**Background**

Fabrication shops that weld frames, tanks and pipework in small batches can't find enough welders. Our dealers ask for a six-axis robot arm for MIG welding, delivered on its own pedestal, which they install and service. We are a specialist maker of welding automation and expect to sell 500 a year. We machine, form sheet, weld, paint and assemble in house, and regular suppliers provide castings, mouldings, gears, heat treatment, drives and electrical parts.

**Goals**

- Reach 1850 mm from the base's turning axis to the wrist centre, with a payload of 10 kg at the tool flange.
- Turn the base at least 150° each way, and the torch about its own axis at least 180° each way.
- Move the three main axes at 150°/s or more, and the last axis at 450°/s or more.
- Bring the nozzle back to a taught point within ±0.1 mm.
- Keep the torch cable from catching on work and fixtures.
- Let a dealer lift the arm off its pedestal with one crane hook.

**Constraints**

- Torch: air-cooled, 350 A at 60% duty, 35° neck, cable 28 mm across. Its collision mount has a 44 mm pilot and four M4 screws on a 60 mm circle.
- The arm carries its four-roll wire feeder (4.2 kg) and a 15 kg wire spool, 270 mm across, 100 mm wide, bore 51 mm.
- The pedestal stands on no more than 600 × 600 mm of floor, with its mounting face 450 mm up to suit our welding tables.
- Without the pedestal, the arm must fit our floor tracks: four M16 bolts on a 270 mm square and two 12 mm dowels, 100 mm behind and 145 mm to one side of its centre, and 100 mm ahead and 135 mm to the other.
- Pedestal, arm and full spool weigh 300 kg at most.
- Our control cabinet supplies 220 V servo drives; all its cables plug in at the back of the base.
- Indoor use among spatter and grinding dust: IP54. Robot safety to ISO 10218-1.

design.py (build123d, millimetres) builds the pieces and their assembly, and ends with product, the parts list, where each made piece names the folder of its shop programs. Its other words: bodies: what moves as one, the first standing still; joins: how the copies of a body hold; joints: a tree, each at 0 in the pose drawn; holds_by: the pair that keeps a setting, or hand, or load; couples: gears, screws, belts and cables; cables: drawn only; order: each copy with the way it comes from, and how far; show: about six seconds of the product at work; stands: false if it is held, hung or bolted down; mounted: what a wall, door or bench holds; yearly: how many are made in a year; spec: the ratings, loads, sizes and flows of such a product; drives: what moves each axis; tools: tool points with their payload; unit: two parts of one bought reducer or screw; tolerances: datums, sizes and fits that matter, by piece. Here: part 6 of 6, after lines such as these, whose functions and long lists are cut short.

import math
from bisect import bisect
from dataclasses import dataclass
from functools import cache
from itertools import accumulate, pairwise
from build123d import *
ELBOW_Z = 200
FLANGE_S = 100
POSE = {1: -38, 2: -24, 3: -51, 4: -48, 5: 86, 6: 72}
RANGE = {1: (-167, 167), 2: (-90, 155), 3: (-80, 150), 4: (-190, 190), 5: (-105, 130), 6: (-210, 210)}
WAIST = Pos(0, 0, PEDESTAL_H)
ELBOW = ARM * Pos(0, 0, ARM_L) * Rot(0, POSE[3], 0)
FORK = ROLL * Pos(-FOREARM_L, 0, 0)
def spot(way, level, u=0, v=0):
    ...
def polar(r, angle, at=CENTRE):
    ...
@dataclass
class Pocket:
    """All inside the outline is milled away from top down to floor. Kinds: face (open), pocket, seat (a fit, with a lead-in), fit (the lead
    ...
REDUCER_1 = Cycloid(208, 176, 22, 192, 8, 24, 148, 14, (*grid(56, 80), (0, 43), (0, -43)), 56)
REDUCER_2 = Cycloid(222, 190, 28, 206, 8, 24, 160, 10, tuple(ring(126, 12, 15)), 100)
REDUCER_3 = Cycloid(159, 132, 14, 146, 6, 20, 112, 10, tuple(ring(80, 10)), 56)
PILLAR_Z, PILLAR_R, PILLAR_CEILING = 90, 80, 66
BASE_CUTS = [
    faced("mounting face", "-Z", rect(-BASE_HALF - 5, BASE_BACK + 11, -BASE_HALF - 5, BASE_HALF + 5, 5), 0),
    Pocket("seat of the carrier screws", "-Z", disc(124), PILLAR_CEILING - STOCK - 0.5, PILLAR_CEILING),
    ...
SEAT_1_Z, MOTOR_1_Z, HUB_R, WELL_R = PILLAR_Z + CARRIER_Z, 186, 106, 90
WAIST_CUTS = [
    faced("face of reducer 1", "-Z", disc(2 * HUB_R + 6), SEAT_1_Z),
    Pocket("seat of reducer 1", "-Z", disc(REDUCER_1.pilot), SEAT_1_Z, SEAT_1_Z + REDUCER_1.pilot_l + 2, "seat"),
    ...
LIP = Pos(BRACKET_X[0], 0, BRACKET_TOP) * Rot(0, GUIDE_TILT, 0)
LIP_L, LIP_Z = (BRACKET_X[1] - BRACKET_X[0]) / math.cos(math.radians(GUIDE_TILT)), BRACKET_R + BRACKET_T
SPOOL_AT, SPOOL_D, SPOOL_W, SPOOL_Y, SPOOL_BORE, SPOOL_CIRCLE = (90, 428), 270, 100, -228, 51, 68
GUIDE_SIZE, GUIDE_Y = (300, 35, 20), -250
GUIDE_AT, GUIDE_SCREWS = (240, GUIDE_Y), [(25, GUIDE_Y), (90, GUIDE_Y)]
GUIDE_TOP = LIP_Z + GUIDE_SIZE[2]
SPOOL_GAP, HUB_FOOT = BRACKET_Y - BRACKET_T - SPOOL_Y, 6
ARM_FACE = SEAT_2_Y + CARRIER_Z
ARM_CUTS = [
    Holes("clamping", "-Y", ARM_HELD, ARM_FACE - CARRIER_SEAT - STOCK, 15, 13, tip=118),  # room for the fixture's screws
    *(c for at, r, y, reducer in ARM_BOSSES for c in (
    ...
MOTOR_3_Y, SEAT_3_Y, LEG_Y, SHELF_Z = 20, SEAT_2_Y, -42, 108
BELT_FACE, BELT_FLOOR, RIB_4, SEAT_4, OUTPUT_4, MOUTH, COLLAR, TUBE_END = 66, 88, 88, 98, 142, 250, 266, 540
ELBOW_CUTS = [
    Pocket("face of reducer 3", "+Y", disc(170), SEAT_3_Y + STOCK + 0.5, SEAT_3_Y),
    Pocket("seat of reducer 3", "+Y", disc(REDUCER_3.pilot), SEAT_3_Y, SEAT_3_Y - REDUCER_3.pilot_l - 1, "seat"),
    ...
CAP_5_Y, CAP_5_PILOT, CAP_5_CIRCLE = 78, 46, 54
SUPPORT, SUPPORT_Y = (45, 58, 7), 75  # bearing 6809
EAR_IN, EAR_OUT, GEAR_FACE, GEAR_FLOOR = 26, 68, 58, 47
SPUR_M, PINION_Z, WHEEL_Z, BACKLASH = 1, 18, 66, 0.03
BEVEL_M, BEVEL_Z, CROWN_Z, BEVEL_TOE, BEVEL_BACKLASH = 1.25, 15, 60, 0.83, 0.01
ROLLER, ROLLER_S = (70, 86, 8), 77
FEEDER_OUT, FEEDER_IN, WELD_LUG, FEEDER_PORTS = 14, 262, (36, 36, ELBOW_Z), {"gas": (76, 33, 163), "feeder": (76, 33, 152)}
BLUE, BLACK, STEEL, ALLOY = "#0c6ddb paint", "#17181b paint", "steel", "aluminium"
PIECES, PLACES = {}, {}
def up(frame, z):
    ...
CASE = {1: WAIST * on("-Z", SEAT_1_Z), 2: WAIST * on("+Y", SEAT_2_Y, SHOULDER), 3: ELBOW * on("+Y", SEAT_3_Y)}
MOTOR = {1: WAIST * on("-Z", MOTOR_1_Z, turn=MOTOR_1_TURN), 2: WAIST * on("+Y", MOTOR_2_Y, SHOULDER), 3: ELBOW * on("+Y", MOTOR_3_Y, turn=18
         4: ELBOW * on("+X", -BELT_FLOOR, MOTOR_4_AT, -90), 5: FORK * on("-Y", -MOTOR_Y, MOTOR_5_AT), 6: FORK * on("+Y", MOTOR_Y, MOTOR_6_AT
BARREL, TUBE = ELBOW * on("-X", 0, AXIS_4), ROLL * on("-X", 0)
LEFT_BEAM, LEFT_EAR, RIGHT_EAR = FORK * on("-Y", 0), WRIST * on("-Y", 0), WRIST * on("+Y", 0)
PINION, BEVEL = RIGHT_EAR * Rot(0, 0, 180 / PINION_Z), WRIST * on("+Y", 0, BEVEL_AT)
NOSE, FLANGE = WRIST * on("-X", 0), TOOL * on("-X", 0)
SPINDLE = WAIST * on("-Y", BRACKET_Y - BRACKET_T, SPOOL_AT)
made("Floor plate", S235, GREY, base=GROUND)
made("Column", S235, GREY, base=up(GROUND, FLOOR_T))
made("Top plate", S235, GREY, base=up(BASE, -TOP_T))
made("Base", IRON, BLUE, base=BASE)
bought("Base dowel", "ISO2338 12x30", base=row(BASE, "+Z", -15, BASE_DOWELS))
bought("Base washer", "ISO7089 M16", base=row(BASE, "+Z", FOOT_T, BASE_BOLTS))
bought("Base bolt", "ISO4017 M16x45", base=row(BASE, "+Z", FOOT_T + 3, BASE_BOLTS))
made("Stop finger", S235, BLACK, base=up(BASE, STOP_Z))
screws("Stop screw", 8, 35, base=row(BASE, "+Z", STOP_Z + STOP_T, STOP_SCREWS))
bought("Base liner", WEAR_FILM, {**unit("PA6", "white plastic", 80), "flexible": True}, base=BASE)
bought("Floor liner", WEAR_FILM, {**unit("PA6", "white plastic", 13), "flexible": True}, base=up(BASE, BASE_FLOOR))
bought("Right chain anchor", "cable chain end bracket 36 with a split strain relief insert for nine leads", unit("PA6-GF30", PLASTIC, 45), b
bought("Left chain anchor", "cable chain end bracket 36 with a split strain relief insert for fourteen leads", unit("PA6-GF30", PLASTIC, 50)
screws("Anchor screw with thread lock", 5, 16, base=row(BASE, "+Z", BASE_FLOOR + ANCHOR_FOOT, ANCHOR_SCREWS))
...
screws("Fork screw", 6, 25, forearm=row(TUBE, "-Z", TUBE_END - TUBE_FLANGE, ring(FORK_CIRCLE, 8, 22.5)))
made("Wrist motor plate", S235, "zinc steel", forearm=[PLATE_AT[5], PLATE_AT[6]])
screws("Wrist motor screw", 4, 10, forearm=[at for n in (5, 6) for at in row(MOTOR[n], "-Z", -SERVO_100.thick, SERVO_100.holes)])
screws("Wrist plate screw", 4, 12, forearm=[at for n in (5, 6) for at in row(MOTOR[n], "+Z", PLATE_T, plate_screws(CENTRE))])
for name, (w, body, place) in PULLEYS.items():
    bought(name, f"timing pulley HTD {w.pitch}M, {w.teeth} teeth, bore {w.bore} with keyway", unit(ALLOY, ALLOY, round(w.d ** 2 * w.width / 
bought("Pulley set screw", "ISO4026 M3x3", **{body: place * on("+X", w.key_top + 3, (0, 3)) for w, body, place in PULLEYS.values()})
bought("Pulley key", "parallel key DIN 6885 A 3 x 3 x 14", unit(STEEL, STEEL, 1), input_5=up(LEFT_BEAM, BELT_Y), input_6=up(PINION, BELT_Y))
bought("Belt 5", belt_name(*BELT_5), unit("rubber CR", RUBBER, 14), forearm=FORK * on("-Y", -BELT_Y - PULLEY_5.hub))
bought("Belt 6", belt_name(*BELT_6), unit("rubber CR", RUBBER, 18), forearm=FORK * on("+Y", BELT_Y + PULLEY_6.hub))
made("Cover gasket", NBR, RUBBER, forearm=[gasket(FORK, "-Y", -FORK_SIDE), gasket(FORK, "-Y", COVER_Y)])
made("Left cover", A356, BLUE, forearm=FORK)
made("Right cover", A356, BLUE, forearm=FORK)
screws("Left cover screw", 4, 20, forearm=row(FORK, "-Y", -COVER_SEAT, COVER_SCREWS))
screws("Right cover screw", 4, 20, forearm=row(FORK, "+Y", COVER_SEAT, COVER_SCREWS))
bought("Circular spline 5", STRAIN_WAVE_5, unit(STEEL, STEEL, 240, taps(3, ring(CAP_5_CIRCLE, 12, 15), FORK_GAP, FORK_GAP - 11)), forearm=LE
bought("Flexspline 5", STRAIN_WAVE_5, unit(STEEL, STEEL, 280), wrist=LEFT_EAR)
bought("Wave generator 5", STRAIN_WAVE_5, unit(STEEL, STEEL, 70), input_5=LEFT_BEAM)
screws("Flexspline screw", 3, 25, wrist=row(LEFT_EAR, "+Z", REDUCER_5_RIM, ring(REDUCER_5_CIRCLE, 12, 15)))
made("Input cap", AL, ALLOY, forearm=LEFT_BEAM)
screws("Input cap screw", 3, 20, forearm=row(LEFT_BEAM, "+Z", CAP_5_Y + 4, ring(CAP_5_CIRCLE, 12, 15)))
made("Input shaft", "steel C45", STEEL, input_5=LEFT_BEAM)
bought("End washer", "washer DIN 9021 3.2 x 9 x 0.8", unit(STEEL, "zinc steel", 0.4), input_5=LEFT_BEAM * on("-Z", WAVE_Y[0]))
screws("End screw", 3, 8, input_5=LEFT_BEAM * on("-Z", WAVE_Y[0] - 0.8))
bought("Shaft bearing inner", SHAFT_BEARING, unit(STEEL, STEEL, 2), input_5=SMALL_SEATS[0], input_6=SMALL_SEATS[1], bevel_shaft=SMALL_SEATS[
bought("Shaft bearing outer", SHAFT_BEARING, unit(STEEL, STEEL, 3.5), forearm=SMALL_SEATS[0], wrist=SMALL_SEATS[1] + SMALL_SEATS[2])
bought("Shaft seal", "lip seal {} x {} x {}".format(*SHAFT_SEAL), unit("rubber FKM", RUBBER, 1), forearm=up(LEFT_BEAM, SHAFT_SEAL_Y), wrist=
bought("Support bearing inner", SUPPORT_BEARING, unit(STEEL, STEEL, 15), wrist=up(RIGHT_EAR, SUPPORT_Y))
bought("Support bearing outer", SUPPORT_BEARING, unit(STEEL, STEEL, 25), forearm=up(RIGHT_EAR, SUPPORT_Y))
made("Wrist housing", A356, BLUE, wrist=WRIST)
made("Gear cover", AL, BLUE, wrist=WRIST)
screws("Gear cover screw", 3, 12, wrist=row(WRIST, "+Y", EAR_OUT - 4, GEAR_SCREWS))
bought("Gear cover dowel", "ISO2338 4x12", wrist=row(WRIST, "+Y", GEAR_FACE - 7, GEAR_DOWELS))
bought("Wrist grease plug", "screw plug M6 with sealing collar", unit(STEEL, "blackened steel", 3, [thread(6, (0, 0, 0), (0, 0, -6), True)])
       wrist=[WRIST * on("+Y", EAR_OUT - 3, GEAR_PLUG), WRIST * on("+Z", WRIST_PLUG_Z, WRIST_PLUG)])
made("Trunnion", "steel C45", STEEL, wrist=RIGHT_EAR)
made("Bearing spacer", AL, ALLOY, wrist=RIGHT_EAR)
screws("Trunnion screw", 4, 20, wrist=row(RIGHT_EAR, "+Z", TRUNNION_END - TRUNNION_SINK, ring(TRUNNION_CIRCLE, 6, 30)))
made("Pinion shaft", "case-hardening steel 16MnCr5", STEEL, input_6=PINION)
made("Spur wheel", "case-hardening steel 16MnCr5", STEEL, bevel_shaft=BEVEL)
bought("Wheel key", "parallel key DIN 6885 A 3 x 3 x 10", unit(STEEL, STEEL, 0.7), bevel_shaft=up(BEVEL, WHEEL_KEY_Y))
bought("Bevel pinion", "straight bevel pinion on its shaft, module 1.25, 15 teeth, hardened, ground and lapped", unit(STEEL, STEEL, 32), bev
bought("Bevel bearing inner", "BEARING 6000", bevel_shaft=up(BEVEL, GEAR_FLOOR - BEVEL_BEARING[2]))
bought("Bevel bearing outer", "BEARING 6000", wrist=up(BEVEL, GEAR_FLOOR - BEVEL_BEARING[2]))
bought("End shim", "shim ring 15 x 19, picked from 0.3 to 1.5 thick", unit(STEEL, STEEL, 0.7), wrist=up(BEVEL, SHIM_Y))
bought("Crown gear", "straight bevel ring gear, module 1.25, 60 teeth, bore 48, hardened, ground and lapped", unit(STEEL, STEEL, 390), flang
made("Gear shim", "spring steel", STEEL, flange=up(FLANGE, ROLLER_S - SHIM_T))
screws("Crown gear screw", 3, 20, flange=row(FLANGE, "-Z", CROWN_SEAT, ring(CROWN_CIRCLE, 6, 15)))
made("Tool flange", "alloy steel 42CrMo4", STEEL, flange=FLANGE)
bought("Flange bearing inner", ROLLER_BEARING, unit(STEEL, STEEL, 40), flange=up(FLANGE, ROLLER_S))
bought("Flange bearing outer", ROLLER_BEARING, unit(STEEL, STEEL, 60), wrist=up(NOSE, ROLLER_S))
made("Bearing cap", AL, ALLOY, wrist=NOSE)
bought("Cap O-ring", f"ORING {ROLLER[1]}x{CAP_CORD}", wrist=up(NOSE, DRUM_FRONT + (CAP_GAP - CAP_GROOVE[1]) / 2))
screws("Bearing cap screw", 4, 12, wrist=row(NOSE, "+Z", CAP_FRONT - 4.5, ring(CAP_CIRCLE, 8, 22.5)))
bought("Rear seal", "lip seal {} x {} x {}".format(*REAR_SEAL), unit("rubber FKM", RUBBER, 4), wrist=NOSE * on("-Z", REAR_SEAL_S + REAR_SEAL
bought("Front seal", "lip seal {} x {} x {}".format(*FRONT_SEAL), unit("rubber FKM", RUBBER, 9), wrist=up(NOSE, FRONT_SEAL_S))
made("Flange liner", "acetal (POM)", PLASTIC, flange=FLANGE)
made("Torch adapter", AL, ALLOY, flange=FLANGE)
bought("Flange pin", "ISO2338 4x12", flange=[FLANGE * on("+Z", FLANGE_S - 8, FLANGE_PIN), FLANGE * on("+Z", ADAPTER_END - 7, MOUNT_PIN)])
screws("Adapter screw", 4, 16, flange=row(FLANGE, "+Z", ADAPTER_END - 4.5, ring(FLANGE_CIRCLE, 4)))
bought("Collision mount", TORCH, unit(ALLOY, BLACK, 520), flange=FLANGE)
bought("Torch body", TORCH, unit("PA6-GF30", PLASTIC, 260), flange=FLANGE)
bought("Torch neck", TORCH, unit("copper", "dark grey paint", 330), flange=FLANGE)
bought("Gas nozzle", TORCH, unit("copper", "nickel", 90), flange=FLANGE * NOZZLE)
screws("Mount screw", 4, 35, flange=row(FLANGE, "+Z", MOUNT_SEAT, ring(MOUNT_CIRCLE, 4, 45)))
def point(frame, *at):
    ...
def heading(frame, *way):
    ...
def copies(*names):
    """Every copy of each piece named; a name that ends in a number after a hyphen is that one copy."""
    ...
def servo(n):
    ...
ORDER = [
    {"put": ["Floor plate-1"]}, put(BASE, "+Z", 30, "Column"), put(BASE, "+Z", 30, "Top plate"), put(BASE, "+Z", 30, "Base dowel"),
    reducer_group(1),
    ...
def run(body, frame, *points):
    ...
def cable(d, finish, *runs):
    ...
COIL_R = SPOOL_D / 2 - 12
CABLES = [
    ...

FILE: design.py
    cable(10, "#d8343c rubber", run("waist", WAIST, *(point(LIP, *GUIDE_AT, GUIDE_TOP + z) for z in (30, 105)), (540, -210, 900), (750, -175, 890), (750, -135, 660), (550, -95, 660), (470, -70, 815)),
          run("elbow", ELBOW, (190, -50, -280), (210, -42, -190), (335, -10, 70), (335, 0, ELBOW_Z), (FEEDER_IN, 0, ELBOW_Z))),  # wire conduit, 1.8 m: its loop opens as the arm stretches
    cable(1.2, STEEL, run("waist", WAIST, (SPOOL_AT[0] + polar(COIL_R, -25)[0], GUIDE_Y, SPOOL_AT[1] + polar(COIL_R, -25)[1]), point(LIP, *GUIDE_AT, LIP_Z - 40), point(LIP, *GUIDE_AT, LIP_Z))),  # welding wire
]

BODIES = {}

for name, places in PLACES.items():
    for k, (body, _) in enumerate(places):
        BODIES.setdefault(body, []).append(f"{name}-{k + 1}")


def hinge(name, fixed, moving, frame, way, axis=None):
    return {"name": name, "type": "hinge", "on": fixed, "moves": moving, "at": point(frame, 0, 0, 0), "axis": heading(frame, way), **({"range": [end - POSE[axis] for end in RANGE[axis]]} if axis else {})}


def seats(cuts, datum):
    """A casting's tolerances: every pilot and bearing seat is H7."""
    rounds = [(c.way, (c.top + c.floor) / 2, *c.outline[0]) for c in cuts if isinstance(c, Pocket) and c.kind in ("seat", "fit")]
    return {"general": "ISO 2768-mK", "datums": [list(datum)], "features": [{"at": list(spot(way, level, u, v)), "d": 2 * r, "size": "H7"} for way, level, u, v, r in rounds]}


def drive(n, rated, peak, speed, **more):
    return {"joint": f"axis {n}", "by": servo(n)[:2], "rated": rated, "peak": peak, "speed": speed, "brake": True, **more}


# Every screw is set in thread lock, which also seals the tapped holes that open into grease or cable rooms.
# The flanges of motors 1 to 4, motor plate 4, the belt cover, the cable plates, the gear cover, the input cap and the trunnion are set in flange sealant,
# and so are both faces of reducer 5, both ends of the forearm tube and the flange of the cable sleeve.
# Reducer and buffer screws are class 12.9. The carrier screws on the lower arm are drawn to 50 N m, the buffer screw to 250.
product = {
    "name": "Six-axis hollow-wrist arc welding robot arm",
    "yearly": 500,
    "pieces": PIECES,
    "bodies": BODIES,
    "joins": [
        ["Column-1", "Floor plate-1", "weld"], ["Top plate-1", "Column-1", "weld"],  # MAG fillet welds all round
        # Dowels are m6 in H7, the bearing's journal is k5, and the seals' rubber skins are oversize; dowels and seals are drawn at their nominal size
        *([dowel, "Top plate-1", "press"] for dowel in copies("Base dowel")), *([dowel, "Wrist housing-1", "press"] for dowel in copies("Gear cover dowel")), ["Flange pin-1", "Tool flange-1", "press"],
        ["Flange pin-2", "Torch adapter-1", "press"], ["Tube dowel-1", "Roll hub-1", "press"], ["Tube dowel-2", "Fork-1", "press"], ["Spur wheel-1", "Bevel pinion-1", "press"],
        ["Shaft seal-1", "Input cap-1", "press"], ["Shaft seal-2", "Trunnion-1", "press"], ["Waist seal-1", "Base-1", "press"], ["Wrist coupling-1", "Guide tube-1", "clamp"], ["Well collar-1", "Waist-1", "press"],
        ["Guide tube O-ring-1", "Guide tube-1", "press"], ["Guide tube O-ring-1", "Roll hub-1", "press"],  # squeezed by a fifth, it holds about 2 N m
        ["Base liner-1", "Base-1", "glue"], ["Floor liner-1", "Base-1", "glue"], ["Hub liner-1", "Waist-1", "glue"], ["Barrel liner-1", "Elbow-1", "glue"],
        ["Barrel seal-1", "Elbow-1", "press"], ["Rear seal-1", "Wrist housing-1", "press"], ["Front seal-1", "Bearing cap-1", "press"],
        ["Support bearing inner-1", "Trunnion-1", "press"], ["Lead bush-1", "Forearm tube-1", "press"], ["Lead grommet-1", "Elbow-1", "press"],
        *([*pair, "glue"] for pair in zip(copies("Bumper"), copies("Bumper plate"))),  # bonded by their maker
    ],
    "joints": [
        hinge("axis 1", "base", "waist", up(WAIST, SEAT_1_Z), "+Z", 1),
        hinge("axis 2", "waist", "lower_arm", CASE[2], "-Z", 2),
        hinge("axis 3", "lower_arm", "elbow", CASE[3], "+Z", 3),
        hinge("axis 4", "elbow", "forearm", up(BARREL, OUTPUT_4), "-Z", 4),
        hinge("axis 5", "forearm", "wrist", FORK, "-Y", 5),
        hinge("axis 6", "wrist", "flange", up(NOSE, ROLLER_S), "+Z", 6),
        *(hinge(f"motor {n}", body, f"rotor_{n}", MOTOR[n], "+Z") for n, body in enumerate(("waist", "waist", "elbow", "elbow", "forearm", "forearm"), 1)),
        hinge("input 4", "elbow", "input_4", up(BARREL, SEAT_4), "-Z"),
        hinge("input 5", "forearm", "input_5", up(LEFT_BEAM, CAP_5_Y), "+Z"),
        hinge("input 6", "wrist", "input_6", up(RIGHT_EAR, SUPPORT_Y), "+Z"),
        hinge("bevel shaft", "wrist", "bevel_shaft", up(BEVEL, GEAR_FLOOR), "+Z"),
        {**hinge("spool", "waist", "spool", up(SPINDLE, SPOOL_GAP), "+Z"), "holds_by": ["Spool hub-1", "Spool drum-1"]},
    ],
    "couples": [
        *({"follows": f"motor {n}", "drive": f"axis {n}", "ratio": ratio, "between": [f"Reducer {n} input gear-1", f"Reducer {n} carrier-1"], "unit": True} for n, ratio in ((1, 121), (2, -121), (3, -121))),
        {"follows": "input 4", "drive": "axis 4", "ratio": -50, "between": ["Wave generator 4-1", "Reducer 4 output-1"], "unit": True},
        {"follows": "motor 4", "drive": "input 4", "between": ["Motor pulley 4-1", "Hollow pulley-1"], "belt": "Belt 4-1"},
        {"follows": "input 5", "drive": "axis 5", "ratio": -80, "between": ["Wave generator 5-1", "Flexspline 5-1"], "unit": True},
        {"follows": "motor 5", "drive": "input 5", "between": ["Motor pulley 5-1", "Input pulley 5-1"], "belt": "Belt 5-1"},
        {"follows": "bevel shaft", "drive": "axis 6", "ratio": -CROWN_Z / BEVEL_Z, "between": ["Bevel pinion-1", "Crown gear-1"]},
        {"follows": "input 6", "drive": "bevel shaft", "ratio": -WHEEL_Z / PINION_Z, "between": ["Pinion shaft-1", "Spur wheel-1"]},
        {"follows": "motor 6", "drive": "input 6", "between": ["Motor pulley 6-1", "Input pulley 6-1"], "belt": "Belt 6-1"},  # the motor also turns with axis 5, which the controller allows for
    ],
    "drives": [drive(1, 412, 1030, 169), drive(2, 784, 1960, 169), drive(3, 390, 1000, 169), drive(4, 70, 200, 280), drive(5, 22, 43, 240), drive(6, 11, 30, 520, **{"with": "axis 5"})],
    "tools": [{"on": "Tool flange-1", "at": point(FLANGE, 0, 0, FLANGE_S), "payload_kg": 10}],
    "tolerances": {
        "Base": seats(BASE_CUTS, (0, PILLAR_R + 20, 0)),
        "Waist": seats(WAIST_CUTS, (REDUCER_1.circle / 2, 0, SEAT_1_Z)),
        "Lower arm": seats(ARM_CUTS, (REDUCER_2.face_ring / 2, ARM_FACE, 0)),
        "Elbow": seats(ELBOW_CUTS, (REDUCER_3.circle / 2, SEAT_3_Y, 0)),
    },
    "cables": CABLES,
    "order": ORDER,
    "show": [
        {"move": {"axis 1": 25, "axis 2": 22, "axis 3": 32, "axis 4": 38, "axis 5": -15}, "seconds": 1.2},
        {"move": {"axis 1": -15, "axis 2": 48, "axis 3": 46, "axis 4": 55, "axis 5": -25, "axis 6": 110, "spool": 120}, "seconds": 1.6, "steady": True},
        {"move": {"axis 1": -30, "axis 2": 30, "axis 3": 30, "axis 4": 10, "axis 5": -5, "axis 6": -110, "spool": 240}, "seconds": 1.6, "steady": True},
        {"move": {"axis 1": 60, "axis 2": 15, "axis 3": 50, "axis 4": 80, "axis 5": -70, "axis 6": 0}, "seconds": 1.2},
        {"move": {f"axis {n}": 0 for n in POSE}, "seconds": 1.2},
    ],
    "stands": False,
    "mounted": ["Floor plate-1"],
    "spec": {"grams": 267000, "volts": 220, "ip": 54},
}
